**Background**

An integrator supplies workshops that weld machine frames, chassis and conveyor sections. Each installation is fitted to one customer's site and parts. He needs a robotic welding cell: a six-axis arm on a floor track, behind a headstock-tailstock positioner. He adds the control cabinet, welding set, fixtures and fence. Volume is 40 cells a year.

We build special machines, with cutting, forming, welding, machining, gear-cutting, painting and assembly in house; foundries, moulders, printing bureaus, heat treaters and catalogue suppliers serve us.

**Goals**

- Turn a workpiece with fixture of 500 kg, 2,000 x 700 mm, within a swing of 1,500 mm diameter. Its centre of gravity lies 50 to 300 mm above the clamping surface and up to 100 mm beside the turning axis.
- Make a half turn in 3 s.
- Reach every seam on the clamping surface, torch upright.
- Carry 12 kg at the tool flange, centred 80 mm ahead of it and 50 mm off its axis.
- Move the arm along the track at 0.8 m/s.
- Return the torch to a point within 0.5 mm.
- Weld with 350 A at 60% duty, without current through bearings.
- Accept other fixtures without machining the cell.

**Constraints**

- Floor area 3,800 x 2,500 mm; height with the arm parked 2,100 mm.
- No single lift above 1,000 kg.
- Concrete floor with M16 anchors; 400 V three-phase supply.
- Tool flange ISO 9409-1-50-4-M6; welding sockets EN 60974-12.
- Indoors, with spatter and grinding dust. Welding may warm the work-holding structure by 40 K.
- An axis that overruns must not carry the arm off its track or tear its cables.
- The installed cell must satisfy ISO 10218-2.

---

**Keeping half a tonne balanced**

1. *Drop the frame below the axis.* With the clamping surface on the axis, a centre of gravity 300 mm up and 100 mm aside asks about 1,490 N m. I hang the surface 140 mm below. The frame then adds some 270 N m of its own, and the worst case becomes a low workpiece: 500 x 9.81 x 0.09 + 270 = 711 N m down and 490 N m sideways, together 864 N m. The drive gives 1,000.

2. *Axis at 1,010 mm.* The bed's top is at 165 mm, which leaves a swing radius of 845 mm.

3. *One drive, one floating end.* The headstock locates the frame. The tail shaft floats 2 mm each way, because 2.46 m of steel grows 1.2 mm in 40 K. Two 100 x 100 x 4 side tubes carry the work. With its centre of gravity 100 mm off the axis, the nearer one takes 500 x 9.81 x 450 / 700 = 3.15 kN; at the tube's middle this gives 41 MPa and 1.8 mm of sag. M12 threads every 200 mm and dowel holes take the customers' fixtures.

**Where the arm stands**

4. *Track 1,250 mm behind the axis.* Where the last switch stops the carriage, 45 mm ahead of its buffers, the far corner of the work lies 458 mm along and 1,600 mm across from A1: 1,664 mm. With the torch upright, the 780 mm link and 860 mm forearm reach 1,731 mm. At 1,500 mm the corner would be 1,906 mm away. At 1,000 mm, under 50 mm would remain between the swing and the arm's connectors, too little for plugs.

5. *No riser.* The arm's foot is 390 mm above the floor and the parked arm 1,900 mm high. A 300 mm riser would break the height limit.

**A carriage that wants to tip**

6. *Rollers above, below and beside flat rails.* A2's peak of 2,900 N m, plus the overhang, tips the carriage with about 3,080 N m. Over rollers 536 mm apart, that shifts 2.9 kN per corner; the weight gives only 1.3 kN. Wheels held down by weight alone would need about 1,200 kg on them. Each corner therefore has a load roller, a hold-down roller and a side roller, with wipers against dust. Hold-down and side rollers are eccentric, to take up play.

7. *Rack and pinion.* A 32 mm screw with 20 mm lead needs 2,400 rpm for 0.8 m/s and would whirl near 1,650 rpm over 1.6 m. A coarser lead would pass here, but not at the longer strokes other sites may want; a rack can be extended. Module 3 and 25 teeth give a 37.5 mm pitch radius. A jack screw slides the drive into mesh, with 0.24 mm of play.

**Torque at each joint**

8. Estimated masses are link 45, elbow 35 and forearm with wrist 20 kg. At full stretch A2 holds (45 x 0.39 + 35 x 0.90 + 20 x 1.43 + 12 x 1.87) x 9.81 = 980 N m. A1 carries no gravity torque; its 1,000 N m accelerate about 155 kg m² at 6.5 rad/s².

| Axis | Need, N m | Motor x ratio, before losses | Reducer | Drive rating |
|---|---|---|---|---|
| A1 | acceleration | 10 x 128 = 1,283 | 1,200 | 1,000 |
| A2 | 980 | 10 x 141 = 1,410 | 1,225 | 1,150 |
| A3 | 300 | 4.2 x 121 = 508 | 412 | 410 |
| A4, A5 | 30 | 0.64 x 80 = 51 | 34 | 34 |
| A6 | 6 | 0.64 x 50 = 32 | 16 | 16 |
| Positioner | 864 | 10 x 128 = 1,283 | 1,200 | 1,000 |

The track motor gives 9.5 x 10 / 0.0375 = 2.5 kN; with rotor and gearbox, 867 kg at 3 m/s² need 2.6 kN, which its 6 kN peak covers.

9. *Iron below, aluminium above.* Base and rotating column are ductile iron. Link, elbow, forearm and wrist are A356-T6: iron weighs 2.6 times as much, and A2 has only 170 N m spare.

10. *Friction carries the link.* Eight M12 screws at 60 kN on a 126 mm circle hold 8 x 60,000 x 0.15 x 0.063 = 4,500 N m against 2,900. A dowel and a diamond pin only place the hub.

11. *A second bearing at A4.* It stands ahead of the strain-wave reducer and shares the forearm's tilting moment.

**Cables and welding current**

12. *Through A1, outside the link.* A loop outside the base at 200 mm radius would have to take up 1.3 m over 370°. I use a hollow reducer with a fixed 56 mm cable way instead. The motor stands beside it and drives through spur gears; the headstock shares reducer, centre gear and servo. A 46 mm hose then climbs the link, where it can be replaced. Leads for A5 and A6 pass through A4. A cable chain behind the track carries the track motor's lines and has room for the arm's, which the integrator lays.

13. *A return path of its own.* Current leaves the frame by a 70 mm² strap to the driven faceplate, a copper ring and two 200 A brushes. Torch, feeder and brushes are insulated from the machine.

**Overruns**

14. A1 swings 370°, so a fixed stop can't serve: a trailing stop slides in the base. A2 and A3 have sleeved steel pins. A4 to A6 have no stops; the controller alone limits them. They need fixed stops: with A4 and A6 held to 100° each way, their sum can't pass the torch cable's 200°, but whether every seam keeps its torch angle has to be worked out. The track's buffers must hold even if its switches fail. At the motor's 3,000 rpm the carriage runs at 1.18 m/s; rotor and gearbox add an estimated 350 kg to its 517 kg. That makes 867 x 1.18² / 2 = 604 J, and the drive's peak push adds 6,000 x 0.05 = 300 J. A pair of rubber buffers would take some 30 J, so each end has two hydraulic ones of 50 mm stroke, which take 2 x 680 = 1,360 J. At 70% efficiency they push back with 904 / 0.05 / 0.7 = 26 kN, 13 kN on each end stop. The stop's foot reaches forward under the buffer, where four M12 screws take up to 5 kN each; so the track needn't grow, and the travel stays 1,380 mm. Switches 260 mm ahead of the buffers cut the drives at over 850 mm/s, the last ones, 45 mm ahead, at any speed. From 850 mm/s the brake can't stop the carriage in those 45 mm; the buffers then take the rest, at most 867 x 0.85² / 2 = 313 J.

**How it is made, at 40 a year**

- Beds, columns and frame: sawn tube and laser-cut S235, welded. Seats and bores are machined after welding, so they carry a skim allowance.
- Arm bodies: sand castings with 1.5° draft and cored rooms, then machined.
- Rails and rack: C45, hardened and ground. Rail lengths share a milled shoulder, so that they line up.
- Shafts and gears: turned; teeth hobbed and hardened.
- Covers and brackets: laser-cut, folded where needed.
- Hose clamps, link caps and belt covers: sintered PA12, since 40 sets don't pay for moulds.
- Bought: servos with brakes, reducers, gearbox, rollers, bearings, seals, chain, feeder, torch and sockets.

**Assembly and service**

1. Weld, machine and anchor the track bed; fit rails, then clock and dowel the rack.
2. Slide on the roller units, lower the carriage onto them with its pinion and gearbox in place, then fit the track motor.
3. Join base, A1 reducer and column; bolt and pin them to the carriage.
4. Add A2, link, elbow, A4 drive, forearm and wrist, then torch, panel and hose.
5. Set the positioner's columns on shims, line them up and dowel them. Fit drive, tail shaft, faceplates and frame.
6. Master all axes and test the stops.

Hatches reach the wrist motors' sockets. Six screws release forearm and A4 drive together.

**Check against the brief**

- 500 kg with the given offsets: met, 864 of 1,000 N m.
- Work size and swing: met; strips 2,254 mm long, frame 800 mm wide, radius 845 mm.
- Half turn: met; 2 s at 90°/s leave 1 s to speed up, in which the peak's spare 2,500 - 864 N m can start 1,040 kg m². 500 kg at the swing's rim make 281.
- Reach: met, 1,664 of 1,731 mm at the farthest corner.
- 12 kg: met; A4 and A5 are the tightest, 30 of 34 N m.
- 0.8 m/s: met over the middle 1,076 mm. Of the 1,380 mm between the buffers, the 45 mm behind each last switch and a ramp of 107 mm, at 3 m/s², are lost: 1,380 - 2 x 152 = 1,076 mm.
- 0.5 mm: to be tested. The rack's play of 0.24 mm counts against it. So do A1's spur gears, with 0.24 / 88 / 35 x 1,664 = 0.13 mm. The reducers' lost motion must be added before release; past 0.5 mm, the rack needs a split pinion.
- 350 A: the brushes' 400 A suffice; the torch's 350 A must be confirmed for 60% duty, or a larger one fitted; heating, and that no current strays through the bearings, to be tested.
- Other fixtures: met, 11 M12 threads and two dowel holes a strip.
- Floor area: met for what stands on the floor, 3,380 x 2,205 mm; above it, the parked arm points about 1,030 mm farther back and turning work reaches 350 mm farther forward, and the fence must allow for both. Whether the 2,500 mm limit covers these 3,585 mm too must be asked of the integrator. Parked height: met, 1,900 mm.
- Lifts: met by estimate; the positioner, about 900 of 1,000 kg, is the heaviest and must be weighed first.
- Anchors, supply, tool flange and welding sockets: met; 17.5 mm holes for M16, 400 V drives, four M6 on 50 mm, EN 60974-12 sockets.
- Dust and spatter: to be tested. 40 K: met, 1.2 of 2 mm float.
- Overrun: missed at A4 to A6, where only the controller keeps a joint from tearing its cables. Track: met by estimate, 904 of 1,360 J at full speed if the switches fail. A1 to A3: to be tested, once the stops are worked out for full speed; the stretched arm brings A1 155 x 3.49² / 2 = 944 J.
- ISO 10218-2: to be tested on site, with fence and controls.

With the torch cable fitted, A4 plus A6 must stay within 200°, which stays open until the seams' torch angles are worked out. A trade-off I accept: a full-speed A1 overrun spends a buffer, and the column must come off to renew it. A full-speed overrun of the track loads its gearbox and coupling, rated 300 N m, with some 520 N m for a moment, and the pinion's lower bearing, rated 15 kN at rest, with some 20 kN; all three must be checked before it runs again. If they break, the buffers still hold the carriage. Before release, their makers must allow these loads, or a torque limiter set between 225 and 300 N m must replace the coupling.

The model that follows doesn't yet have the stops at A4 to A6. We won't release the cell for building until they are in.

design.py (build123d, millimetres) builds the pieces and their assembly, and ends with product, the parts list, where each made piece names the folder of its shop programs. Its other words: bodies: what moves as one, the first standing still; joins: how the copies of a body hold; joints: a tree, each at 0 in the pose drawn; flexible: thin and springy; stops: copies that meet at the end of a range; couples: gears, screws, belts and cables; followers: pushed along until they touch; cables: drawn only; order: each copy with the way it comes from, and how far; show: about six seconds of the product at work; stands: false if it is held, hung or bolted down; mounted: what a wall, door or bench holds; pushed: stays until it is moved on; carries: the load of its use; yearly: how many are made in a year; spec: the ratings, loads, sizes and flows of such a product; drives: what moves each axis; tools: tool points with their payload; tolerances: datums, sizes and fits that matter, by piece. Part 1 of 7:

FILE: design.py
"""Robotic welding cell: a six-axis arm on a floor track, behind a headstock-tailstock positioner."""
import math
from bisect import bisect
from collections import namedtuple
from functools import cache
from itertools import accumulate

from build123d import *


# ================================================================ sizes
# ---- metric fasteners, by thread
PITCH = {3: 0.5, 4: 0.7, 5: 0.8, 6: 1, 8: 1.25, 10: 1.5, 12: 1.75, 16: 2, 20: 2.5}
TAP_DRILL = {3: 2.5, 4: 3.3, 5: 4.2, 6: 5, 8: 6.8, 10: 8.5, 12: 10.2, 16: 14, 20: 17.5}
CLEARANCE = {3: 3.4, 4: 4.5, 5: 5.5, 6: 6.6, 8: 9, 10: 11, 12: 13.5, 16: 17.5, 20: 22}  # ISO 273 medium
COUNTERBORE = {3: 6.5, 4: 8, 5: 10, 6: 11, 8: 15, 10: 18, 12: 20}
CAP_HEAD = {3: 5.5, 4: 7, 5: 8.5, 6: 10, 8: 13, 10: 16, 12: 18}  # ISO 4762
SUNK_HEAD = {4: 9, 5: 11.2, 6: 13.4, 8: 17.9, 10: 22.4, 12: 26.9}  # ISO 10642
BUTTON_HEAD = {3: 5.7, 4: 7.6, 5: 9.5, 6: 10.5}  # ISO 7380
WASHER_D, WASHER_T = 12, 1.6  # captive under the M6 heads that bear on plastic, ISO 10644
WASHERS = {4: (9, 0.8), 6: (WASHER_D, WASHER_T), 10: (20, 2), 12: (24, 2.5)}
HEX_KEY = {3: 2.5, 4: 3, 5: 4, 6: 5, 8: 6, 10: 8, 12: 10, 16: 12, 20: 10}
KEYWAY = {14: (5, 2.3), 19: (6, 2.8), 24: (8, 3.3), 30: (8, 3.3), 32: (10, 3.3), 35: (10, 3.3)}  # DIN 6885: width, depth in the hub
PLAY, WIDE_PLAY, LEAD_IN = 0.04, 0.15, 0.5  # off a spigot up to 100 across, and off a larger one; chamfer of a fit
TIGHT, SHRUNK = 0.01, 0.08  # onto a bearing's journal; onto a shrink seat
DRAFT, BACKLASH, VENT = 1.5, 0.06, 7  # degrees; modules; hole in a closed weldment
EDGE_BREAK = 0.3  # off every cut edge before the coat: large plates on the mill, small ones in the tumbler, the rest by file; drawn square
ARM_PIN_ZONE = 0.08  # the position of the holes for the arm's two pins, so that any arm fits any carriage
SKIM, MARK_D, MARK_DEEP = 1, 3, 2  # faced off a seat; the zero marks that face each other across a joint

# ---- panel sockets: thread, pins on the outer and the inner circle, their size, angle of the key
Socket = namedtuple("Socket", "thread outer inner pin key")
GAUGE_SOCKET, DATA_SOCKET, RESOLVER_SOCKET, FEEDER_SOCKET = Socket(16, 4, 0, 1, 90), Socket(25, 4, 1, 1.5, 90), Socket(25, 11, 6, 1, 0), Socket(25, 8, 0, 2, 180)
HEAD_POWER_SOCKET, HEAD_RESOLVER_SOCKET = Socket(25, 5, 1, 2.5, 0), Socket(20, 8, 1, 1, 90)
WELD_THREAD, WELD_PIN, WELD_REACH, WELD_LEAD = 40, 13, 40, 18  # EN 60974-12 coupling, size 70-95; the lead has 95 mm2

# ---- bought servos: square frame, resolver cap, flange, pilot, bolt circle, shaft, plugs
Servo = namedtuple("Servo", "side length cap_d cap_l dome flange pilot pcd m shaft shaft_l plug_d plug_z")
MAIN_SERVO = Servo(155, 213, 124, 47, 17, 15, 130, 165, 10, 24, 40, 30, 188)
ELBOW_SERVO = Servo(118, 239, 0, 0, 16, 11, 95, 130, 8, 19, 35, 30, 170)
TRACK_SERVO = Servo(174, 211, 105, 60, 0, 17, 114.3, 200, 12, 35, 55, 30, 160)
WRIST_SERVO = Servo(60, 88, 54, 22, 0, 8, 50, 70, 4, 14, 25, 0, 98)
PILOT_H = 3

# ---- bought reducers, measured back from the output face
Reducer = namedtuple("Reducer", "out_d pilot out_pcd out_n out_m deep body nose flange front back length pcd n m bore in_d")
HOLLOW = Reducer(195, 70, 125, 8, 12, 26, 250, 12, 300, 47, 77, 77, 276, 12, 10, 62, 96)  # A1 and positioner
SHOULDER = Reducer(160, 70, 126, 8, 12, 26, 186, 5, 221, 26, 50, 78, 204, 12, 10, 0, 40)
ELBOW = Reducer(112, 50, 84, 6, 10, 22, 133, 5, 159, 24, 42, 63, 146, 12, 6, 0, 32)
ROLL = Reducer(62, 0, 46, 8, 4, 6, 74, 1, 95, 11, 19, 44.5, 84, 12, 3, 21, 34)
BEND = Reducer(62, 24, 42, 6, 5, 11, 78, 3, 96, 28, 34, 34, 87, 8, 4, 0, 20)
TWIST = Reducer(53, 20, 44, 8, 4, 8, 62, 3, 80, 10, 18, 40, 71, 8, 4, 0, 18)
ROLL_SHAFT, ROLL_GAP, ROLL_INPUT_DEEP = 26, 0.9, 4.5  # A4's hollow input, which runs right through
CABLE_WAY, A1_SEAL, CENTRE_TUBE_L = 56, (60, 80, 8), 138  # through A1; the tube ends short of the hood, which turns over it

# ---- gears
MAIN_MODULE, WHEEL_TEETH, PINION_TEETH = 2, 88, 24
MOTOR_OFFSET = MAIN_MODULE * (WHEEL_TEETH + PINION_TEETH) / 2
WHEEL_Z, WHEEL_W, WHEEL_BORE, WHEEL_PCD = 82, 18, 68, 82  # from the reducer's output face
PINION_Z, PINION_W, PINION_HUB, PINION_SET = 81, 20, 40, 31
GEAR_ROOM, PINION_ROOM, GEAR_ROOM_Z = 190, 60, 104
PINION_BEARING, PINION_BEARING_Z = (40, 68, 15), 29  # 6008, over A1's teeth: it leaves the motor's shaft 350 N of their 860 N
ROLL_MODULE, ROLL_TEETH, ROLL_GEAR_W, ROLL_GEAR_PCD, ROLL_INPUT_END = 1, 50, 10, 27.5, 50.5
MITRE_MODULE, MITRE_TEETH, MITRE_BORE, MITRE_BACK, MITRE_SET = 1.25, 20, 8, 24, 19.5
RACK_MODULE, RACK_TEETH, DRIVE_TEETH, RACK_BACKLASH = 3, 261, 25, 0.04  # modules off each: 0.24 of play in all, which leaves the mesh 0.33 to wander
RACK_PITCH = math.pi * RACK_MODULE
RACK_L, DRIVE_R = RACK_TEETH * RACK_PITCH, RACK_MODULE * DRIVE_TEETH / 2
BELT_PITCH, BELT_W, PULLEY_TEETH, PULLEY_W, PULLEY_X = 5, 9, 24, 14, 78  # HTD 5M
PULLEY_R = PULLEY_TEETH * BELT_PITCH / (2 * math.pi)

# ---- positioner, on y = 0
FOOT_T, BED_L, BED_TUBE, BED_WALL, BED_CAP_T = 15, 3320, 150, 5, 3
BED_Y, BED_TIES = 215, (-1470, -490, 490, 1470)
BED_Z, BED_TOP = FOOT_T + BED_TUBE / 2, FOOT_T + BED_TUBE
BED_FOOT_W, BED_FOOT_D, RIB_H, RIB_D = 135, 260, 125, 100
BED_PAD_W, BED_PAD_T, SOLE_W, SOLE_T = 380, 15, 368, 20
SOLE_D = 2 * BED_Y + BED_TUBE
COLUMN_X, COLUMN_W, COLUMN_H, LID_T, EYE_X, EYE_BOSS_T, EYE_NECK = 1470, 344, 994, 12, 110, 20, 40
COLUMN_D, WALL_W, WALL_T, SIDE_T, SIDE_R = 480, 360, 15, 8, 10
COLUMN_Z = BED_TOP + BED_PAD_T + SOLE_T
AXIS_Z, FACEPLATE_D, FACEPLATE_T, TAIL_FACE, SPAN = 1010, 342, 35, -1229, 2480
HEAD_FACE, FRAME_X = TAIL_FACE + SPAN, TAIL_FACE + SPAN / 2
RING_IN, RING_OUT, RING_T, RING_PCD = 232, 336, 6, 252  # welding return
BRUSH_SECTION, BRUSH_L, BRUSH_R, BRUSH_ANGLE = (40, 20), 25, 157, 30  # IEC 60136; each lies between two of the reducer's screws
BRUSH_WALL, BRUSH_DEPTH, BRUSH_SPRING_D, BRUSH_TERMINAL_Z = 3, 34, 16, -25  # its holder reaches through the wall and the reducer's seat
BOND_ON_PLATE, BOND_ON_PAD, BOND_LUG_L, BOND_LUG_T, BOND_BARREL = (-152, -28), (-26, -300), 50, 4, 19  # its strap from frame to faceplate
COLUMN_HOLE, COLUMN_SUNK, SHIM_W = 16, 10, 48  # a column shifts 2 each way
DOOR_W, DOOR_T, DOOR_AT = 210, 3, (0, 384 - AXIS_Z)
SEAT_D, SEAT_T, HEAD_MOTOR_Z, ADAPTER_D, RECESS = 310, 20, 125, 316, 4
COVER_W, COVER_DEPTH, COVER_T, COVER_Z = 380, 62, 2, 973
COVER_FLAT, STANDOFF_L = COVER_W - 4 * COVER_T - 2, COVER_DEPTH - COVER_T
HOUSING_D, HOUSING_T, HOUSING_SPIGOT, HOUSING_PCD, CAP_D, CAP_T, CAP_PCD = 196, 14, 148, 174, 152, 5, 138
HUB_D, HUB_T, HUB_NECK, HUB_L = 152, 14, 100, 40
TAIL_BEARING, TAIL_SEAT, TAIL_SHAFT_L = (70, 125, 24), 22, 390  # 6214
TAIL_FLOAT = 2  # each way: the headstock locates the frame, which grows 1.2 when it is 40 K warmer
HUB_FIT = 0.02  # the hub is pressed on cold, clamped by the end screw, and drawn off by its own threads to change the seal
BRACKET_T, BRACKET_H, BRACKET_W, BRACKET_REACH, GUSSET_T, GUSSET_Y = 20, 104, 270, 110, 12, 120
FRAME_L, FRAME_TUBE, FRAME_WALL, FRAME_PAD_T, FRAME_DROP = 2456, 100, 4, 15, 140
FRAME_W, FRAME_TIE_X, FIXTURE_PITCH = 800, 400, 200
FRAME_TOP = AXIS_Z - FRAME_DROP
FRAME_Z = FRAME_TOP - FRAME_PAD_T - FRAME_TUBE / 2

# ---- track; y from its middle
TRACK_Y, BEAM_Y, BEAM_W, BEAM_WALL = 1250, 200, 100, 6
TRACK_L, BEAM_H, STRIP_W, STRIP_T, STRIP_SHOULDER = 2700, 200, 75, 12, 4
TRACK_FEET, TRACK_FOOT_W, TRACK_FOOT_D = (-1310, -410, 450, 1310), 130, 220
TRACK_TIES = (-1260, -420, 420, 1260)
RAIL_W, RAIL_T, RAIL_Y, RAIL_JOINT, RAIL_SCREW_Y, RAIL_SUNK = 100, 23, 232, -260, 220, 13
RAIL_Z = FOOT_T + BEAM_H + STRIP_T
RAIL_TOP = RAIL_Z + RAIL_T
STRIP_L, RAIL_PITCH = TRACK_L / 2, 135  # two seats a side, which meet clear of the rails' joint
RAIL_SCREWS = [RAIL_PITCH * (k + 0.5) - RAIL_JOINT for k in range(-12, 8)]
RACK_W, RACK_H, RACK_Y, RACK_HOLE_Y = 30, 20, 179, 16  # RACK_Y is the pitch line
RACK_STEP = 290
RACK_SCREWS = [RACK_STEP * k for k in range(-4, 5)]
RACK_PINS = [x + RACK_STEP / 2 for x in RACK_SCREWS[:-1]]  # pinned once the teeth are clocked to the rail's ground edge within 0.05
STOP_X, STOP_Y, STOP_W, STOP_H, STOP_FOOT, STOP_TOE = 1315, 219, 66, 125, 20, 62
BUFFER_D, BUFFER_L, BUFFER_STROKE, BUFFER_BODY, BUFFER_NUT = 45, 75, 50, 120, (55, 10)  # hydraulic: a pair takes 1360 J, against 904 at the drive's top speed and push
STOP_SCREWS, BUFFER_AT = [(-48, -21), (-48, 21), (-21, -21), (-21, 21)], (0, 90)
SWITCH_LEADS = (45, 260)  # the switches trip so far before a buffer: the brake needs 210 from full speed, and what it can't stop in the last 45 the buffers take
SWITCH_Z, SWITCH_TAB_T, SWITCH_GAP, SWITCH_L = 148, 8, 4, 40
CAM_T, CAM_SCREW_X, CAM_SCREW_Y = 10, 21, 11  # the bar that they see, under the far roller blocks
CARRIAGE_X, CARRIAGE_L, CARRIAGE_W, CARRIAGE_T, CARRIAGE_TOP = -25, 1100, 660, 30, 355
CARRIAGE_Z = CARRIAGE_TOP - CARRIAGE_T
STATION, BLOCK_Y, BLOCK_T, BLOCK_OUT, BLOCK_IN, HANGER_IN, HANGER_Z = 500, 284, 40, 33, 77, 17, 178
ROLLER_D, ROLLER_W, SIDE_ROLLER_D, SIDE_ROLLER_W, SIDE_ROLLER_X = 62, 26, 35, 18, 37
LOAD_ROLLER_Z, HOLD_ROLLER_Z = RAIL_TOP + ROLLER_D / 2, RAIL_Z - ROLLER_D / 2
SIDE_ROLLER_Y = RAIL_Y + RAIL_W / 2 + SIDE_ROLLER_D / 2 - BLOCK_Y
HOLD_STUD, SIDE_STUD, HOLD_LOCK, SIDE_LOCK = 22, 16, (BLOCK_T / 2, HOLD_ROLLER_Z), (SIDE_ROLLER_X, RAIL_TOP + 17)  # eccentric studs and their set screws
SWITCH_X, SWITCH_Y = STOP_X - BUFFER_L - CARRIAGE_L / 2 + STATION + BLOCK_OUT, BLOCK_Y + BLOCK_T / 2  # a roller block's edge at the end of the travel
SWITCH_NOSE = HANGER_Z - CAM_T - SWITCH_GAP - SWITCH_Z
BLOCK_COVER_T, WIPER_T = 3, 15
BLOCK_SCREWS, BLOCK_PINS, WIPER_SCREWS = [(0, 17), (44, 17)], [(-21, 13), (65, 13)], [(14, 220), (14, 257)]
BLOCK_TOP, BLOCK_SEAT = CARRIAGE_Z + SKIM, (BLOCK_OUT + BLOCK_IN + 8, BLOCK_T + 6, 5)
BLOCK_COVER_SCREWS = [(x, z) for x in (-19, 63) for z in (239, 276, 309)]
DRIVE_AT = (461, RACK_Y - DRIVE_R)  # on the carriage
DRIVE_SQUARE, DRIVE_CORNERS, DRIVE_FLANGE_T, DRIVE_BODY, DRIVE_DROP = 166, 224, 19, 105, 75
DRIVE_BEARING, DRIVE_BORE, COUPLING_BORE = (35, 72, 17), 30, 32  # 6207
PINION_SEAT = DRIVE_BORE + 0.04  # pressed on cold with 32 kN, the shaft standing on its far end: the fit alone holds 480 N m, against the drive's peak of 225; in a full-speed overrun, at some 520, the key takes the rest
DRIVE_SHIFT, DRIVE_SUNK, JACK_SIZE, JACK_GAP, JACK_Z, JACK_SCREWS = 1, 13, (60, 20, 30), 8, -17, [(-20, 0), (20, 0)]  # the drive slides into mesh
JACK_AT = (DRIVE_AT[0], DRIVE_AT[1] - (DRIVE_BODY + JACK_SIZE[1]) / 2 - JACK_GAP)
PEDESTAL_D, PEDESTAL_BORE, PEDESTAL_H, PEDESTAL_FLANGE_T, PEDESTAL_PCD, PEDESTAL_WINDOW, PEDESTAL_WINDOW_AT = 148, 110, 147, 26, 129, (60, 112, 20), (0, 62)
GEARBOX_W, GEARBOX_H, COUPLING_D, COUPLING_Z, COUPLING_L = 160, 199, 68, 29, 89
DRIVE_PINION_Z, COUPLING_CLAMPS, COUPLING_SEAT = RAIL_TOP + 1 - CARRIAGE_TOP, [(25, 11), (25, COUPLING_L - 11)], -10
PINION_KEY, COUPLING_KEY = (DRIVE_BORE, 25, -89), (COUPLING_BORE, 32, 50)  # shaft, length, height
CHAIN_X, CHAIN_Y, CHAIN_Z, CHAIN_R, CHAIN_H, CHAIN_W, CHAIN_STEP, CHAIN_END = 495, 465, 289, 100, 52, 160, 30, -26
CHAIN_PLATE_T, TROUGH_X, TROUGH_L, TROUGH_W, TROUGH_H, TROUGH_T, TROUGH_ARM, TROUGH_ARM_WALL, TROUGH_ARMS = 8, 80, 1640, 180, 55, 2, 40, 3, (-640, 80, 800)
LOOP_R, LOOP_X, CHAIN_ANCHOR_X, ANCHOR_LINK, ANCHOR_PAD_T, TOW_X, TOW_POST = 75, -20, 870, 56, 10, 434, (100, 20)  # the chain's loop runs from -350 to 340
TOW_FOOT, TOWED_X = (110, 110), 360  # under the tow post; the rolling chain's own bracket is screwed to it
CHAIN_HOLES = [(0, -35), (0, 35)]  # in its brackets
LOWER_RUN_Z = FOOT_T + TROUGH_T + CHAIN_H / 2
UPPER_RUN_Z = LOWER_RUN_Z + 2 * LOOP_R
TOW_L = CARRIAGE_TOP - UPPER_RUN_Z - CHAIN_H / 2 - ANCHOR_PAD_T
CHAIN_PLATE_SCREWS, CHAIN_SCREWS, BOX_AT, FIXED_BOX_AT = [(425, 245), (515, 245)], [(TOW_X, CHAIN_Y + y) for _, y in CHAIN_HOLES], (485, 322), (1060, 80)
BOX_SOCKETS, BOX_SOCKET_D, BOX_SOCKET_X = [(8, 35), (-32, 44)], 23, -42  # M23, power and resolver: their plugs of 32 and 28 stand 11 apart
SIDE_GLANDS, SIDE_GLAND_X, LID_GLANDS, LID_GLAND_Z, BOX_EARTH = [(-38, 20), (38, 20), (38, 36), (38, 52)], 47, [(0, -20), (26, -20)], 87, (10, -61)
ARM_X, ADAPTER_W, ADAPTER_DEPTH, ADAPTER_T, PAD_W, PAD_T, STIFFENER_T, STIFFENER_D = -92, 492, 440, 12 - SKIM, 125, 25 - SKIM, 35, 200

# ---- arm; base and column from the foot, on A1
SHOULDER_Y, SHOULDER_Z, LINK_L, ELBOW_OFFSET, FOREARM_L, HAND_L = 160, 520, 780, 150, 860, 153
DIP, TORCH_L, TORCH_BEND = 11, 400, 22  # the forearm below level; the torch
BASE_D, BASE_H, BASE_WALL, BAND_D, BASE_FOOT_W, BASE_FOOT_D, BASE_FOOT_T = 380, 318, 8, 386, 422, 360, 22
DECK_UNDER, DECK_WEB, DECK_Z, DECK_SPOT = 225, 229, 247, 2
BOX_W, PANEL_Y, PANEL_W, PANEL_H, PANEL_Z, PANEL_T = 250, -300, 236, 196, 114, 4
WINDOW, REBATE, REBATE_DEPTH, GASKET_T = (212, 168, 14), (226, 182, 21), 2, 3  # behind the panel; the foam is squeezed by a third
PORTS = {16: [(-86, 174)], 20: [(88, 58)], 25: [(-85, 116), (-85, 58), (10, 103)], 40: [(-34, 69)]}  # by thread
PORT_FLANGE, PORT_NUT = {16: 25, 20: 27, 25: 33, 40: 50}, {16: (19, 2.8), 20: (24, 3), 25: (30, 3.5), 40: (46, 5)}
POWER_AT, POWER_W, POWER_H = (70, 149), 69, 92
BLANKS, BLANK_H, BLANK_T = {32: (-43, 170), 48: (5, 170), 41: (48, 56)}, 55, 2  # by width
TAGS = [(-86, 199), (-43, 205), (5, 205), (70, 204), (-85, 145), (-85, 86), (-34, 107), (10, 133), (48, 93), (88, 88)]
BOARD_W, BOARD_H, BOARD_T, BOARD_AT, BOARD_GAP = 132, 92, 1.6, (-26, 146), 30
TURRET_Z, A1_MOTOR_Z, A1_MOTOR_ANGLE = 320, 449, -75
TURRET_CROWN, RIM_RELIEF, RELIEF_W, RELIEF_H = [(240, 362), (0, 366)], (201, -70, -47), 20, 18  # diameter and height; radius and angles of the cutter's way
FLOOR_D, FLOOR_EARS, FLOOR_T, FLOOR_SUNK = 373, (409, 90, 12), 3, 3.5  # closes the base from below
ZERO_LUG_W, ZERO_LUG_R, A1_ZERO, ZERO_PIN = 32, 216, (0, -204), 8  # to master A1, a pin drops through the column's lug into the base's
A1_MIDDLE, A1_SWING, A1_OVERRUN = 180, 185, 3  # A1 swings about the direction of the work; its buffers touch so far beyond
DOG_Y, DOG_D, DOG_L, DOG_SEAT = 166, 25, 31, 49  # the pin under the shoulder that reaches down into the base
DRAG_Y, DRAG_W, DRAG_Z, DRAG_STEP_Z, DRAG_PAD_Z = 162, 32, 234, 281, 222  # A1's trailing stop slides in a groove of the deck, out of the link's way
A1_BUFFER, A1_BUFFER_Y, A1_BUFFER_Z, A1_BUFFER_ANGLE, A1_LUG_T = (40, 50), 158, 266, 24, 30  # a buffer on each of its ends, which meets a lug of the base
DRAG_LEAD = A1_BUFFER_ANGLE - math.degrees(math.asin((A1_BUFFER[1] - DOG_D) / 2 / DOG_Y))  # it runs so far ahead of the dog
DRAG_TRAVEL, DRAG_AT = A1_SWING + A1_OVERRUN - 180 + DRAG_LEAD, A1_MIDDLE - A1_SWING - DRAG_LEAD  # to each lug; where the dog has left it
DRAG_GROOVE = DRAG_TRAVEL + A1_BUFFER_ANGLE + 2  # degrees each way, with the buffers' stroke
HOOD_BACK, HOOD_FRONT, HOOD_W, HOOD_WALL, HOOD_FOOT, HOOD_Z, HOOD_SCREWS = -50, 70, 61, 4, 372, 415, [(-60, -18), (-60, 18), (112, 0)]  # over A1's bore
GROMMET_D, GROMMET_Z, GROMMET_HOLES = 36, 405, {10: [(-7, -5), (7, -5)], 5: [(-6, 8), (6, 8)]}  # for the cables of A1 and A2, by size
BARREL_D, BARREL_BACK, A2_MOTOR_X, HUB_X = 250, -45, -63, 110  # HUB_X: the link's two hub faces
LUG_X, LUG_T, LUG_R, LUG_W, LUG_H, LUG_REACH, LUG_SCREWS = 199, 8, 10, 76, 58, 62, [(-20, 333), (20, 333)]
# The arm is hoisted by three legs, on the two lugs and the eye ahead of the shoulder, with A2 at 25 and A3 at 55 degrees
FRONT_EYE, FRONT_EYE_Z, FRONT_EYE_W = (0, 320), 560, 44
LINK_WALL, HUB_PLATE, HUB_PIN_L, HUB_PIN_IN = 10, 18, 30, 14
HUB_PILOT_PLAY, DIAMOND_PLAY = 0.4, 0.08  # a reducer's pilot only leads the hub on: a dowel locates it, and a diamond pin, which may lie 0.15 nearer or further, clocks it
# The hubs' screws are drawn to 60 and 42 kN, so friction holds 4500 and 1590 N m against peaks of 2900 and 1000; the pins alone bear 2000 and 1100
LINK_HUBS = {0: (SHOULDER, 200, 158), LINK_L: (ELBOW, 152, 112)}  # reducer, hub, recess
LINK_ROWS = [(-111, 115, 139, 16), (-102, 115, 143, 46), (-80, 115, 151, 78), (-45, 115, 164, 103), (0, 115, 180, 112), (50, 118, 196, 108),
             (117, 124, 214, 97), (216, 127, 228, 86), (348, 131, 233, 79), (480, 135, 233, 75), (580, 135, 228, 74), (645, 135, 221, 75),
             (711, 131, 208, 78), (780, 121, 187, 81), (815, 119, 173, 74), (842, 119, 161, 53), (855, 119, 155, 33), (861, 119, 152, 13)]  # height, inner, outer, half width
LINK_BUFFERS, LINK_PLUG, ARM_BUFFER_D, ARM_BUFFER_L = [(122, 168), (HUB_X, 661)], (128, 348), 36, 45  # x of the seat, height
STOP_CORE, STOP_SHANK, STOP_SHANK_L = 28, 25, 60  # their steel pins, seated in posts that tie both walls of the link
POINTER_R, POINTER_D, POINTER_L = 116, 6, 70  # A2's zero
HOSE_D, HOSE_GRIP, HOSE_BORE, HOSE_RIB, BALL_D, CLAMP_H, CLAMP_SCREW_Y = 46, 45, 36, 22, 83, 38, 31
CLAMPS = [(231, 258, 214, 0), (227, 264, 625, 15)]  # x of the pad, x and height of the hose, lean
BALLS = [((256, 0, 31), (0.15, 0, 1)), ((323, 12, 779), (0.3, 0.4, 1))]  # centre, way of the hose
ELBOW_D, ELBOW_RIM_X, A3_MOTOR_X, ELBOW_PAD_Z, WEB_X = 200, 107, 5, 106, 19
NECK_ROWS = [(10, 26, 45, 94), (70, 34, 35, 118), (130, 42, 38, 168), (180, 48, 48, 196), (240, 52, 52, 202), (300, 52, 52, 202)]  # along, half width, bottom, top
NECK_ROOM_ROWS = [(84, 54, 112, 25), (130, 50, 158, 34), (180, 56, 189, 41), (230, 58, 195, 45), (280, 59, 195, 45)]  # along, bottom, top, half width
NECK_END, PORT_Y, MOTOR_PLATE_T, GEAR_CASE_T, NECK_SECTION, NECK_MID = 300, 76, 6, 46, (104, 150, 40), 127
ROLL_SEAT = NECK_END + MOTOR_PLATE_T + GEAR_CASE_T
ROLL_FACE, A4_MOTOR_Z = ROLL_SEAT + ROLL.back, ELBOW_OFFSET - ROLL_MODULE * ROLL_TEETH
A4_PINION_Z, A4_PINION_SET, A4_PINION_ROOM = -12.5, -8.5, (57, 21)  # from the motor's flange; diameter and depth
LINER_D, LINER_FLANGE_T, LINER_SCREWS = ROLL.bore - 2, 3, [(-21, 18), (21, 18)]
A4_SEAL, A4_OIL_Y = (40, 47, 4), NECK_END + MOTOR_PLATE_T + 10  # the gears run in oil
MOTOR_SEAL = (20, 30, 7)  # on the A4 motor's shaft; both seals bear 0.5 bar, and the shut case makes 0.14 when it is 40 K warmer
SUPPORT_BEARING, SUPPORT_D, SUPPORT_L = (70, 90, 10), 100, 89  # 6814, static rating 13 kN: 75 ahead of the reducer's own, it takes 7 kN at A3's peak
SUPPORT_FLANGE, SUPPORT_FLANGE_T, SUPPORT_PCD = 122, 16, 110
NECK_SCREWS, NECK_PINS = [(side * x, z) for side in (-1, 1) for x, z in ((41, 82), (67, 118), (67, 156))], [(-41, 105), (41, 105)]  # all clear of the support
NECK_EARS, NECK_EAR_Z, NECK_EAR_T = (148, 58, 6), 137, 20  # with these six screws out, forearm and A4 drive come off as one
NECK_HATCH_AT, NECK_HATCH_X, NECK_HATCH, NECK_OPENING = (212, 132), 54, (98, 68, 12), (68, 52, 11)  # beside the A4 motor's socket
FEEDER_AT, FEEDER_SIZE, WIRE_INLET, FEEDER_PORT_X = (-165, 78), (110, 76, 150), 16, 61
FEEDER_PORTS = {WELD_LEAD: (16, 54), 7: (-4, 54), 6: (-18, 54)}  # welding current, control and gas, by the size of their lines
INSULATOR_T, FEEDER_BUSH_D, FEEDER_BUSH_T = 4, 9, 3  # a plate and four collared bushes insulate the feeder from the arm
SPACER_T, HOSE_BRACKET_T, HOLDER_T, HOLDER_TOP, HOLDER_SCREW_X = 8, 6, 30, 42, 32
HOLDER_Z = ELBOW_PAD_Z + SPACER_T + HOSE_BRACKET_T
HOLDERS = [(0, 150, -43, 43), (-200, 165, -256, -160)]  # x and height of the hose, left, right
GUIDE_AT, GUIDE_T, GUIDE_SCREWS = (152, -66), 4, [(135, -6), (165, 0)]
BRANCH_ENDS, BRANCH_OUTLETS, BRANCH_X = (-18, 46), {1: 34, -1: 18}, 14  # on the hose, beside the guide; the outlets' heights by side
GAUGE_X = 46
ROOT_Y, ROOT_T, ROOT_BORE, FORK_X, GAP_X, THROAT_Y, THROAT_D, FOREARM_WALL = ROLL_FACE - FOREARM_L, 10, 36, 62, 38, -80, 58, 6  # from the wrist centre
ROOT_SHOULDER, ROOT_CORE = ROLL_SEAT + SUPPORT_L - 1 - FOREARM_L, 59
HATCH_AT, HATCH_Z, HATCH_T, HATCH, HATCH_OPENING = (0, -181), 66, 3, (106, 130, 14), (88, 100, 11)  # over the wrist motors' sockets
FOREARM_ROWS = [(ROOT_Y, 38, 38, 2), (-445, 38, 38, 2), (-415, 42, 42, 2), (-380, 50, 48, 2.4), (-330, 60, 55, 3.6), (-270, 68, 61, 6), (-130, 68, 61, 6),
                (0, 68, 61, 6), (22, 68, 57, 6), (40, 68, 45, 6), (52, 68, 27, 6), (56, 68, 12, 6)]  # along, half width, half height, fullness
A5_MOTOR_Y, A6_MOTOR_Y, WRIST_PLATE_T = -140, -215, 4  # belts of 400 and 550
BELT_COVER_H, BELT_COVER_SCREWS = 30, [(-75, 38), (-75, -38), (-259, 0)]
WRIST_X, WRIST_D, WRIST_BORE, TRUNNION_PCD, TRUNNION_T, TOOL_FLANGE_T = 34, 84, 56, 67, 6, 12
TWIST_FACE = HAND_L - TOOL_FLANGE_T
NOSE_Y, TWIST_FLOOR = TWIST_FACE - TWIST.back, TWIST_FACE - TWIST.length - 1
CHEEK_BEARING, CROSS_BEARING, NOSE_BEARING = (40, 52, 7), (10, 22, 6), (12, 32, 10)  # 6808, 6900, 6201
CHEEK_RING = (38.5, 43.1, 1.5)  # snap ring SW 40
CHEEK_SEAL, CHEEK_SEAL_X, CROSS_SEAL, CROSS_SEAL_X = (43, 53, 4), 42.5, (10, 19, 7), 43  # shut the cheek bearing to the fork's gap, and the mitre gears' room to the belt
CHEEK_BEARING_X, CROSS_IN, CROSS_OUT, NOSE_BEARING_Y = 48, 28, 64, 34
BASE_CLIP, FOREARM_CLIP, CLIP_LEGS, CLIP_WALL = (50, 15, 6, 33.5), (15, 12, 5, 14.5), 1.8, 2.3  # P-clips: bundle, band, screw, its offset
FOREARM_CLIP_AT, FOREARM_CLIP_X = (-305, 0), -46  # its screw
COIL_R, COIL_TURN, COIL_Z = 120, 240, 40  # from its clip the harness winds loosely down round the base before it rises through A1
TOOL_D, TOOL_PCD, TOOL_PILOT, TOOL_PIN, MOUNT_L = 63, 50, 31.5, 6, 75  # ISO 9409-1-50-4-M6
MOUNT_D, INSULATING_T, MOUNT_PEG = 68, 20, 4  # the collision mount, its insulating flange, and the peg that clocks it there


# ================================================================ patterns
CENTRE = [(0, 0)]


def polar(radius, angle):
    return radius * math.cos(math.radians(angle)), radius * math.sin(math.radians(angle))


def around(spots, centre):
    return [(u + centre[0], v + centre[1]) for u, v in spots]


def circle_of(n, pcd, centre=(0, 0)):
    """A bolt circle whose holes straddle the first axis."""
    return around([polar(pcd / 2, 360 * (k + 0.5) / n) for k in range(n)], centre)


def corners(u, v, centre=(0, 0)):
    return around([(-u, -v), (u, -v), (u, v), (-u, v)], centre)


def case_bolts(unit, centre=(0, 0)):
    return circle_of(unit.n, unit.pcd, centre)


def output_bolts(unit, centre=(0, 0)):
    return circle_of(unit.out_n, unit.out_pcd, centre)


def pin_angle(unit):
    return 720 / unit.out_n


def output_pins(unit):
    """A dowel and a diamond pin of the screws' size, between the screws."""
    return [polar(unit.out_pcd / 2, pin_angle(unit) + turn) for turn in (0, 180)]


def motor_bolts(motor, centre=(0, 0)):
    return circle_of(4, motor.pcd, centre)


COLUMN_BOLTS, COLUMN_PINS, COVER_SCREWS = corners(130, 265), [(0, -265), (0, 265)], corners(160, 172)
DRAINS = [(x, COLUMN_Z - AXIS_Z + 25) for x in (-120, 120)]
EYES = [(-EYE_X, 0), (EYE_X, 0)]
BRACKET_BOLTS, BRACKET_PINS = [(-95, -45), (95, -45), (-55, -92), (55, -92)], [(-95, -85), (95, -85)]  # from the axis
FRAME_BOLTS, BRUSH_SCREWS = corners(20, 80), [(-33, 0), (33, 0)]
HEAD_PORTS = {25: (-50, 32), 20: (20, 32), WELD_THREAD: (90, 32)}  # by thread: power, resolver and welding return, in the far side of the cover
RING_SCREWS, DOOR_SCREWS = circle_of(6, RING_PCD), corners(94, 94)
BLOCK_SEATS = corners(STATION + (BLOCK_OUT - BLOCK_IN) / 2, BLOCK_Y + BLOCK_T / 2)
CAM_SCREWS = corners(STATION + CAM_SCREW_X, CAM_SCREW_Y)
ADAPTER_SCREWS, FLOOR_SCREWS, HATCH_SCREWS = corners(70, 195), corners(196, 30), corners(30, 58)
SUPPORT_SCREWS = [polar(SUPPORT_PCD / 2, 45 * k) for k in range(8)]
A4_PLATE_SCREWS, NECK_HATCH_SCREWS = corners(41, 23, (0, ELBOW_OFFSET)), corners(41, 20)  # the former keep A4's gear case shut off the arm
DRIVE_BOLTS, STIFFENER_BOLTS, BOX_SCREWS = corners(66, 66), corners(200, 60), [(-48, 0), (48, 0)]
TROUGH_DRAINS = [(x, y) for x in (-600, 0, 600) for y in (-60, 60)]
CLAMPING_HOLES = corners(400, 290)  # hold the carriage on the machine
TOWED_SCREWS = around(CHAIN_HOLES, (TOWED_X, CHAIN_Y))
LOOM_FIXINGS = [(330, 290), (190, 250), (177, 80), (177, -80), (190, -250), (80, -300)]  # for the clamps of the arm's lines, from the chain to the panel
ARM_BOLTS, ARM_PINS = corners(168, 150), [(-200, -115), (200, 115)]
PAD_AT = ((ADAPTER_W - PAD_W) / 2, 150)
PANEL_SCREWS, POWER_SCREWS, BLANK_SCREWS = corners(111, 91, (0, PANEL_Z)), corners(28, 40), [(0, -20), (0, 20)]
BOARD_POSTS = [(-34, -40), (-40, 41), (57, -20), (59, 41)]  # between the sockets
RESOLVER_PLUGS, DATA_PLUG, GAUGE_PLUG = [(x, y) for x in (41, 20, -1, -22) for y in (-38, -27)], (52, 36), (-54, -30)  # on the board
BASE_EARTH, HEAD_EARTH, EARTH_LUG_L, HEAD_GREASE = (70, -110), (168, 105), 26.5, [(-80, 0), (20, 85)]
BASE_CLIP_AT = polar(COIL_R + BASE_CLIP[3], COIL_TURN)
A1_MOTOR_AT, A2_AT, A4_AT = polar(MOTOR_OFFSET, A1_MOTOR_ANGLE), (SHOULDER_Y, SHOULDER_Z), (0, ELBOW_OFFSET)
A1_GREASE, A1_GREASE_Z, A2_GREASE = [(-80, 24), (80, -24)], 363, around([(-83, 0), (83, 0)], A2_AT)  # fill and drain
HOSE_BRACKET_SCREWS, FEEDER_SCREWS, WRIST_PLATE_SCREWS = corners(16, 16, (4, 0)), corners(40, 25), corners(26, 39)


# ================================================================ features
ADD, CUT, KEEP = Mode.ADD, Mode.SUBTRACT, Mode.INTERSECT
PLANES = {"X": Plane.YZ, "Y": Plane.XZ, "Z": Plane.XY}


def point(axis, spot, at):
    """A spot names the two other coordinates, in the order x, y, z."""
    u, v = spot
    return {"X": (at, u, v), "Y": (u, at, v), "Z": (u, v, at)}[axis]


def seats(way, at, spots=CENTRE, turn=0):
    """Places on a face that looks along way, such as "-X"."""
    axis, sign = way[1], 1 if way[0] == "+" else -1
    return [Plane(point(axis, s, at), PLANES[axis].x_dir, point(axis, (0, 0), sign)).location * Rot(0, 0, turn) for s in spots]


def seat(way, at, spot=(0, 0), turn=0):
    return seats(way, at, [spot], turn)[0]


def outline(points):
    """A sketch through (u, v) or (u, v, corner radius)."""
    with BuildSketch(mode=Mode.PRIVATE) as sketch:
        Polygon(*[p[:2] for p in points], align=None)
        for u, v, radius in (p for p in points if len(p) == 3):
            fillet(sketch.vertices().sort_by_distance((u, v, 0))[0], radius)
    return sketch.sketch


def oblong(w, h, radius=0, bevel=0):
    with BuildSketch(mode=Mode.PRIVATE) as sketch:
        Rectangle(w, h)
        if radius:
            fillet(sketch.vertices(), radius)
        if bevel:
            chamfer(sketch.vertices(), bevel)
    return sketch.sketch


def slot(length, width, turn=0):
    with BuildSketch(mode=Mode.PRIVATE) as sketch:
        SlotOverall(length, width, rotation=turn)
    return sketch.sketch


def hexagon(flats):
    return outline([polar(flats / math.sqrt(3), 30 + 60 * k) for k in range(6)])


def extruded(axis, sketch, start, end, spots=CENTRE, mode=ADD):
    placed = Pos(point(axis, (0, 0), min(start, end))) * (PLANES[axis] * sketch)
    solid = extrude(placed, amount=abs(end - start), dir=point(axis, (0, 0), 1), mode=Mode.PRIVATE)
    with Locations(*[point(axis, s, 0) for s in spots]):
        add(solid, mode=mode)


def revolved(axis, profile, spots=CENTRE, mode=ADD):
    """profile: (diameter, place along the axis) or with a corner radius."""
    solid = revolve(Plane.XZ * outline([(p[0] / 2, *p[1:]) for p in profile]), Axis.Z, mode=Mode.PRIVATE)
    with Locations(*seats("+" + axis, 0, spots)):
        add(solid, mode=mode)


def drafted(sketch, left, right, edge=0):
    """A cast lump that tapers both ways from the parting at x = 0, with its far edges rounded."""
    for reach in (left, right):
        way = math.copysign(1, reach)
        section = (Plane.YZ * sketch).face()
        half = extrude(section if way > 0 else -section, amount=abs(reach), dir=(way, 0, 0), taper=DRAFT, mode=Mode.PRIVATE).solid()
        add(half.fillet(edge, half.faces().sort_by(Axis.X)[-1 if way > 0 else 0].edges()) if edge else half)


def block(x0, x1, y0, y1, z0, z1, mode=ADD):
    with Locations(((x0 + x1) / 2, (y0 + y1) / 2, (z0 + z1) / 2)):
        Box(abs(x1 - x0), abs(y1 - y0), abs(z1 - z0), mode=mode)


def rod(axis, d, start, end, spots=CENTRE, mode=ADD):
    with Locations(*seats("+" + axis, (start + end) / 2, spots)):
        Cylinder(d / 2, abs(end - start), mode=mode)


def bore(axis, d, start, end, spots=CENTRE):
    rod(axis, d, start, end, spots, CUT)


def slip_fit(d):
    return d - (PLAY if d <= 100 else WIDE_PLAY)


def stub(d, start, end):
    """A spigot or shaft end along Z, with a lead-in at its end."""
    revolved("Z", [(0, start), (d, start), (d, end - math.copysign(LEAD_IN, end - start)), (d - 2 * LEAD_IN, end), (0, end)])


def register(axis, d, start, end, spots=CENTRE):
    """A bore that locates a part, with a lead-in at its start."""
    revolved(axis, [(0, start), (d + 2 * LEAD_IN, start), (d, start + math.copysign(LEAD_IN, end - start)), (d, end), (0, end)], spots, CUT)


def drilled(axis, d, start, end, spots=CENTRE):
    """A blind hole that ends in the drill's point."""
    revolved(axis, [(0, start), (d, start), (d, end), (0, end + math.copysign(0.3 * d, end - start))], spots, CUT)


def tapped(axis, m, start, end, spots=CENTRE):
    """A blind thread, drilled three pitches deeper."""
    way, core = math.copysign(1, end - start), TAP_DRILL[m]
    floor = end + way * 3 * PITCH[m]
    revolved(axis, [(0, start), (m, start), (m, end), (core, end), (core, floor), (0, floor + way * 0.3 * core)], spots, CUT)


def screw_holes(axis, m, start, end, spots=CENTRE, sunk=0):
    """Clearance holes, counterbored from start by sunk."""
    step = start + math.copysign(sunk, end - start)
    mouth = [(COUNTERBORE[m], start), (COUNTERBORE[m], step)] if sunk else []
    revolved(axis, [(0, start), *mouth, (CLEARANCE[m], step), (CLEARANCE[m], end), (0, end)], spots, CUT)


def countersunk(axis, m, start, end, spots=CENTRE):
    step = start + math.copysign((SUNK_HEAD[m] - CLEARANCE[m]) / 2, end - start)
    revolved(axis, [(0, start), (SUNK_HEAD[m], start), (CLEARANCE[m], step), (CLEARANCE[m], end), (0, end)], spots, CUT)


def washer_room(m, d):
    return WASHERS[m][0] + d - m + 1


def shifting_holes(m, d, start, end, spots, sunk):
    """Oversize holes along Z, counterbored for a washer that shifts as far."""
    step, mouth = start + math.copysign(sunk, end - start), washer_room(m, d)
    revolved("Z", [(0, start), (mouth, start), (mouth, step), (d, step), (d, end), (0, end)], spots, CUT)


def zero_mark(way, at, spot):
    """A drilled dot in a face that looks along way."""
    sign = 1 if way[0] == "+" else -1
    drilled(way[1], MARK_D, at + sign * MARK_DEEP, at - sign * MARK_DEEP, [spot])


def keyed_bore(d, start, end):
    width, depth = KEYWAY[d]
    bore("Z", d, start, end)
    block(0, d / 2 + depth, -width / 2, width / 2, start, end, CUT)


def fitted_key(d, start, end):
    """The key that a bought shaft comes with."""
    width, depth = KEYWAY[d]
    extruded("X", slot(abs(end - start), width - 0.02, 90), 0, d / 2 + depth - 0.3, [(0, (start + end) / 2)])


def spur_outline(module, teeth, backlash=BACKLASH):
    """Involute teeth of 20 degrees, with a gap on +X."""
    pitch, angle = module * teeth / 2, math.radians(20)
    base, root, tip = pitch * math.cos(angle), pitch - 1.25 * module, pitch + module

    def half_gap(r):
        rolled = math.acos(min(base / r, 1))
        return math.degrees((math.pi / 2 + backlash) / teeth - math.tan(angle) + angle + math.tan(rolled) - rolled)

    flank = [(r, half_gap(r)) for r in (root + module * k for k in (2.25, 1.8, 1.3, 0.8, 0.4))]
    flank.append((root + 0.08 * module, 0.66 * flank[-1][1]))
    gap = [(r, -a) for r, a in flank] + [(root, 0)] + flank[::-1]
    with BuildSketch(mode=Mode.PRIVATE) as sketch:
        with BuildLine():
            for k in range(teeth):
                here, step = 360 * k / teeth, 360 / teeth
                Spline(*[polar(r, here + a) for r, a in gap])
                ThreePointArc(polar(tip, here + gap[-1][1]), polar(tip, here + step / 2), polar(tip, here + step + gap[0][1]))
        make_face()
    return sketch.sketch


def cast_section(x, y0, y1, half, n):
    """The outline across X: y0 to y1 along the parting, half to each side of it. n: 2 an ellipse, 6 nearly square."""
    y, wide, edges = (y0 + y1) / 2, (y1 - y0) / 2, []
    lean = math.tan(math.radians(DRAFT)) * half * min(n - 2, 1.5)
    turns = [k * math.pi / 400 for k in range(401)]
    rise = [abs(math.sin(t)) ** (2 / n) if 0 < k < 400 else 0 for k, t in enumerate(turns)]
    for high in (half, -half):
        fine = [(x, y + (wide - lean * r) * math.copysign(abs(math.cos(t)) ** (2 / n), math.cos(t)), high * r) for t, r in zip(turns, rise)]
        run = [0, *accumulate(math.dist(a, b) for a, b in zip(fine, fine[1:]))]
        spots = [(bisect(run, run[-1] * k / 12) - 1, run[-1] * k / 12) for k in range(1, 12)]
        inner = [Vector(fine[i]) + (Vector(fine[i + 1]) - Vector(fine[i])) * ((s - run[i]) / (run[i + 1] - run[i])) for i, s in spots]
        ways = [Vector(0, -lean, way * high).normalized() * (run[-1] / 12) for way in (1, -1)]
        edges.append(Edge.make_spline([Vector(fine[0]), *inner, Vector(fine[-1])], ways, parameters=list(range(13)), scale=False))
    return Wire(edges)


def evened(rows, count):
    """Rows at even steps, on curves through the given ones that never overshoot them."""
    steps = [math.hypot(b[0] - a[0], max(abs(v - u) for u, v in zip(a[1:4], b[1:4]))) for a, b in zip(rows, rows[1:])]
    rates = [[(v - u) / h for u, v in zip(a, b)] for a, b, h in zip(rows, rows[1:], steps)]
    slopes = [rates[0], *([2 * p * q / (p + q) if p * q > 0 else 0 for p, q in zip(a, b)] for a, b in zip(rates, rates[1:])), rates[-1]]
    for i in range(count):
        s, k = i * sum(steps) / (count - 1), 0
        while k < len(steps) - 1 and s > steps[k]:
            s, k = s - steps[k], k + 1
        t, h = s / steps[k], steps[k]
        yield [(1 + 2 * t) * (1 - t) ** 2 * a + t * (1 - t) ** 2 * h * p + t * t * (3 - 2 * t) * b + t * t * (t - 1) * h * q
               for a, b, p, q in zip(rows[k], rows[k + 1], slopes[k], slopes[k + 1])]


def lofted(rows, parting, count=28):
    """A flowing cast body through rows (along, from, to, half, fullness), laid in the parting plane."""
    return Solid.make_loft([parting * cast_section(*row) for row in evened(rows, count)])


# ================================================================ standard parts
@cache
def cap_screw(m, length):
    with BuildPart() as screw:
        revolved("Z", [(0, -length), (m, -length), (m, 0), (CAP_HEAD[m], 0), (CAP_HEAD[m], 0.9 * m), (CAP_HEAD[m] - 0.2 * m, m), (0, m)])
        extruded("Z", hexagon(HEX_KEY[m]), 0.45 * m, m, mode=CUT)
    return screw.part


@cache
def sunk_screw(m, length):
    with BuildPart() as screw:
        revolved("Z", [(0, -length), (m, -length), (m, (m - SUNK_HEAD[m]) / 2), (SUNK_HEAD[m], 0), (0, 0)])
        extruded("Z", hexagon(0.8 * HEX_KEY[m]), -0.4 * m, 0, mode=CUT)
    return screw.part


@cache
def button_screw(m, length):
    head = BUTTON_HEAD[m]
    with BuildPart() as screw:
        revolved("Z", [(0, -length), (m, -length), (m, 0), (head, 0), (head, 0.15 * m), (head / 2, 0.55 * m), (0, 0.55 * m)])
        extruded("Z", hexagon(0.8 * HEX_KEY[m]), 0.15 * m, m, mode=CUT)
    return screw.part

@cache
def low_screw(m, length):
    with BuildPart() as screw:  # DIN 7984
        revolved("Z", [(0, -length), (m, -length), (m, 0), (CAP_HEAD[m], 0), (CAP_HEAD[m], m / 2), (CAP_HEAD[m] - 2, m / 2 + 1), (0, m / 2 + 1)])
        extruded("Z", hexagon(0.8 * HEX_KEY[m]), 0.2 * m, m, mode=CUT)
    return screw.part


@cache
def with_washer(kind, length, m=6):
    d, t = WASHERS[m]
    with BuildPart() as screw:
        add(kind(m, length))
        rod("Z", d, -t, 0)
    return screw.part


@cache
def set_screw(m, length):
    with BuildPart() as screw:
        revolved("Z", [(0, -length), (m - 1, -length), (m, 0.5 - length), (m, 0), (0, 0)])
        extruded("Z", hexagon(m / 2), -m / 2, 0, mode=CUT)
    return screw.part


@cache
def dowel(d, length):
    with BuildPart() as pin:
        rod("Z", d, 0, length)
        chamfer(pin.edges().filter_by(GeomType.CIRCLE), d / 10)
    return pin.part


def diamond_pin(d):
    """Its head bears on two lands, and is relieved along X, toward the dowel"""
    with BuildPart() as pin:
        stub(d + TIGHT, HUB_PIN_IN, HUB_PIN_L)  # ground to m6, as the dowel is
        stub(d - DIAMOND_PLAY, HUB_PIN_IN, 0)
        with PolarLocations(0, 2):
            extruded("Z", outline([(d / 3, 0), (0, -0.75 * d), (d, 0), (0, 0.75 * d)]), 0, HUB_PIN_IN, mode=CUT)
    return pin.part


def pin_seat(unit, k):
    """X lies along the line through both pins."""
    return seat("-Z", HUB_PIN_IN, output_pins(unit)[k], -pin_angle(unit))


@cache
def ring(inside, outside, height):
    with BuildPart() as plain:
        rod("Z", outside, 0, height)
        bore("Z", inside, 0, height)
    return plain.part


def ball_track(d, width):
    return [(d, 0.3 * width), (d - 0.2 * width, 0.35 * width), (d - 0.2 * width, 0.65 * width), (d, 0.7 * width)]


@cache
def inner_ring(bearing):
    d, outside, width = bearing
    split, corner = d + 0.32 * (outside - d), round(width / 16, 1)
    with BuildPart() as race:
        revolved("Z", [(d, 0, corner), (split, 0), *ball_track(split, width), (split, width), (d, width, corner)])
    return race.part


@cache
def outer_ring(bearing):
    """With its balls and seals, which stand back from the faces."""
    d, outside, width = bearing
    split, land, corner = d + 0.32 * (outside - d) + 0.06, outside - 0.3 * (outside - d), round(width / 16, 1)
    with BuildPart() as race:
        revolved("Z", [(split, 0.3), (land, 0.3), (land, 0), (outside, 0, corner), (outside, width, corner), (land, width), (land, width - 0.3), (split, width - 0.3),
                       *ball_track(split, width)[::-1]])
    return race.part


@cache
def screw_plug(m):
    with BuildPart() as plug:
        revolved("Z", [(0, -8), (m, -8), (m, 0), (m + 4, 0), (m + 4, 3), (0, 3)])
        extruded("Z", hexagon(m / 2), -2, 3, mode=CUT)
    return plug.part


@cache
def parallel_key(shaft, length):
    width, depth = KEYWAY[shaft]
    with BuildPart() as key:
        extruded("Z", slot(length, width), 0, width / 2 + depth - 0.3)
        chamfer(key.faces().filter_by(Axis.Z).edges(), 0.3)
    return key.part


def key_seat(shaft, _, z):
    return seat("+X", (shaft - KEYWAY[shaft][0]) / 2, (0, z), 90)


def shaft_seal(d, outside, width):
    """DIN 3760 A; its open side, with the garter spring, looks along +Z to the grease."""
    shell = [(0.93, 0), (1, 0.1), (1, 0.9), (0.93, 1), (0.76, 1), (0.72, 0.95), (0.72, 0.28)]
    lip = [(0.3, 0.28), (0.25, 0.42), (0.3, 0.56), (0.3, 0.76), (0.36, 0.8), (0.36, 0.88), (0.3, 0.95), (0.23, 0.95), (0, 0.72), (0.205, 0.28), (0.22, 0)]
    with BuildPart() as seal:
        revolved("Z", [(d + a * (outside - d), b * width) for a, b in shell] + [(d + 2 * a * width, b * width) for a, b in lip])
        with Locations((0, 0, 0.66 * width)):
            Torus(d / 2 + 0.34 * width, 0.07 * width)
    return seal.part


@cache
def buffer(d, length, m, stud):
    with BuildPart() as pad:
        revolved("Z", [(0, -stud), (m, -stud), (m, 0), (d, 0), (d, length, 3), (0, length)])
    return pad.part


@cache
def make_arm_buffer():
    """Tempered to 750 MPa. A2's peak torque bends the shank with 380; a full-speed overrun sets it by some 6, and it is renewed."""
    shank, end = STOP_SHANK + 3 * TIGHT, ARM_BUFFER_L
    with BuildPart() as pin:
        revolved("Z", [(0, -STOP_SHANK_L), (STOP_SHANK - 2, -STOP_SHANK_L), (shank, 2 - STOP_SHANK_L), (shank, 0), (STOP_CORE, 0), (STOP_CORE, end), (22, end + 3), (1, end + 7), (0, end + 7)])
    return pin.part


@cache
def panel_socket(kind):
    mouth = kind.thread - 4
    with BuildPart() as socket:
        extruded("Z", hexagon(PORT_FLANGE[kind.thread]), 0, 5)
        rod("Z", kind.thread, -14, 18)
        bore("Z", mouth, 7, 18)
        rod("Z", kind.pin, 7, 15, circle_of(kind.outer, 0.62 * mouth) + circle_of(kind.inner, 0.3 * mouth if kind.inner > 1 else 0))
        rod("Z", 2, 7, 17, [polar(mouth / 2, kind.key)])
    return socket.part


@cache
def make_welding_socket():
    with BuildPart() as socket:  # one brass pole in an insulating body; the plug's pin locks with a half turn
        extruded("Z", hexagon(PORT_FLANGE[WELD_THREAD]), 0, 5)
        rod("Z", WELD_THREAD, -14, 18)
        rod("Z", WELD_LEAD + 8, -WELD_REACH, -14)  # the lead's barrel
        bore("Z", WELD_THREAD - 10, 14, 18)
        register("Z", WELD_PIN, 14, -12)
        block(0, WELD_PIN / 2 + 2.5, -2.5, 2.5, -4, 14, CUT)
    return socket.part


def make_gas_socket():
    with BuildPart() as socket:
        extruded("Z", hexagon(PORT_FLANGE[20]), 0, 5)
        rod("Z", 20, -14, 18)
        revolved("Z", [(0, -14), (4, -14), (4, 5), (12, 5), (12, 18), (0, 18)], mode=CUT)
    return socket.part


@cache
def hex_nut(m, flats, height):
    with BuildPart() as nut:
        extruded("Z", hexagon(flats), 0, height)
        bore("Z", m, 0, height)
    return nut.part


def socket_nut(thread):
    return hex_nut(thread, *PORT_NUT[thread])


def p_clip(bundle, band, m, offset):
    """Its screw lies on the axis, and the bundle runs along Y."""
    loop = [(-offset, bundle / 2 + CLIP_WALL)]
    with BuildPart() as clip:
        block(-offset - 2, band / 2, -band / 2, band / 2, 0, CLIP_LEGS)
        rod("Y", bundle + 2 * CLIP_WALL - 0.1, -band / 2 - 1.2, band / 2 + 1.2, loop)
        bore("Y", bundle, -band, band, loop)
        bore("Z", m + 0.4, 0, CLIP_LEGS)
    return clip.part


@cache
def make_earth_lug():
    with BuildPart() as lug:
        rod("Z", 12, 0, 1)
        block(0, 15, -2.4, 2.4, 0, 1)
        rod("X", 6.7, 13, EARTH_LUG_L, [(0, 3.4)])
        bore("Z", 6.4, 0, 1)
    return lug.part


@cache
def make_bond_lug():
    with BuildPart() as lug:
        extruded("Z", slot(40, 25), 0, BOND_LUG_T, [(7.5, 0)])
        rod("X", BOND_BARREL - 0.2, 20, BOND_LUG_L, [(0, BOND_BARREL / 2)])
        bore("Z", 10.5, 0, BOND_LUG_T)
    return lug.part


@cache
def make_arm_dowel():
    with BuildPart() as pin:  # z = 0 is the arm's foot, which slides on; the knob is for pulling it
        revolved("Z", [(0, -55), (8, -55), (10 + TIGHT, -54), (10 + TIGHT, 0), (slip_fit(10), 1), (slip_fit(10), 25), (5, 27), (5, 30), (9.6, 32), (9.6, 36, 1), (0, 36)])
    return pin.part


@cache
def make_eye_bolt():
    with BuildPart() as bolt:  # DIN 580 M16
        revolved("Z", [(0, -27), (16, -27), (16, 0), (35, 0), (35, 6), (26, 12), (0, 12)])
        with Locations(seat("+X", 0, (0, 32))):
            Torus(24.5, 7)
    return bolt.part


@cache
def make_arm_bolt():
    with BuildPart() as bolt:  # ISO 4017 M16x80
        extruded("Z", hexagon(24), 0, 10)
        rod("Z", 16, -80, 0)
    return bolt.part


# ================================================================ servos and reducers
def rotor_profile(motor, gap):
    """Shaft, magnets and brake disc; gap gives the room that they turn in."""
    journal, core, end = motor.shaft + 6 + 2 * gap, motor.side / 2 + 2 * gap, motor.length
    return [(journal, -PILOT_H), (journal, 0.15 * end - gap), (core, 0.15 * end - gap), (core, 0.7 * end + gap), (journal, 0.7 * end + gap),
            (journal, 0.8 * end - gap), (core, 0.8 * end - gap), (core, 0.84 * end + gap), (journal, 0.84 * end + gap), (journal, 0.95 * end + gap), (0, 0.95 * end + gap)]


def plug_mouths(motor):
    """Where the power and the resolver cable enter their angled plugs."""
    out = motor.side / 2 + 35
    return (out, 17, motor.plug_z - 48), (out, -17, motor.plug_z - 10)


@cache
def servo_case(motor):
    """The flange face lies on z = 0, the body along +Z, the plugs on +X."""
    half = motor.side / 2
    notch = motor.pcd / math.sqrt(8) - CAP_HEAD[motor.m] / 2 - 1.5
    step = (half - notch) / 3
    corner = [(half, notch - 2), (half - step, notch - 2), (half - step, notch), (notch, notch, 0.8 * motor.m), (notch, half - step), (notch - 2, half - step), (notch - 2, half)]
    quarters = [(u * c - v * s, u * s + v * c, *r) for c, s in ((1, 0), (0, 1), (-1, 0), (0, -1)) for u, v, *r in corner]
    with BuildPart() as case:
        extruded("Z", oblong(motor.side, motor.side, motor.side / 12), 0, motor.flange)
        extruded("Z", outline(quarters), motor.flange, motor.length)
        stub(slip_fit(motor.pilot), 0, -PILOT_H)
        top = motor.length + motor.cap_l
        if motor.cap_l:
            rod("Z", motor.cap_d, motor.length, top)
        else:  # the seam of a square end cover
            with BuildSketch(Plane.XY.offset(top - 39)):
                Rectangle(motor.side + 2, motor.side + 2)
                Rectangle(motor.side - 4, motor.side - 4, mode=CUT)
            extrude(amount=13, mode=CUT)
            if motor is ELBOW_SERVO:  # ribs across it
                with Locations((0, 0, top - 32.5)), PolarLocations(0, 2, angular_range=180), GridLocations(12, 0, 7, 1):
                    Box(4, motor.side - 1, 13)
        if motor is TRACK_SERVO:  # the cap's collar, screws and rim
            extruded("Z", oblong(motor.cap_d + 2, motor.cap_d + 2, 8), motor.length, motor.length + 12)
            rod("Z", 8, motor.length + 12, motor.length + 18, corners(46, 46))
            rod("Z", motor.cap_d + 3, top - 3, top)
        if motor.dome:
            revolved("Z", [(0, top), (66, top), (66, top + 10), (24, top + motor.dome, 40), (0, top + motor.dome)])
        if motor.plug_d:
            block(motor.side / 3, half + 14, -33, 33, motor.plug_z - 20, motor.plug_z + 46)
            for (x, y, z), d, long in zip(plug_mouths(motor), (motor.plug_d, motor.plug_d - 4), (48, 40)):
                rod("X", d - 4, half + 14, x, [(y, z + long)])
                revolved("Z", [(0, z), (d + 2, z), (d + 2, z + 18), (d, z + 18), (d, z + long + d / 2 + 2, 3), (0, z + long + d / 2 + 2)], [(x, y)])
        else:
            block(half - 8, half, -9, 9, motor.plug_z - 7, motor.plug_z + 7)  # one keyed socket for power, brake and resolver
        revolved("Z", [(0, -PILOT_H), *rotor_profile(motor, 0.04)], mode=CUT)
        screw_holes("Z", motor.m, motor.flange, 0, motor_bolts(motor))
    return case.part


@cache
def servo_rotor(motor):
    with BuildPart() as rotor:
        revolved("Z", [(0, -PILOT_H), *rotor_profile(motor, 0)])
        stub(motor.shaft, -PILOT_H, -motor.shaft_l)
        fitted_key(motor.shaft, 5 - motor.shaft_l, -8)
        if motor is MAIN_SERVO:
            bore("Z", 8, -motor.shaft_l, 22 - motor.shaft_l)  # DIN 332 centre thread
    return rotor.part
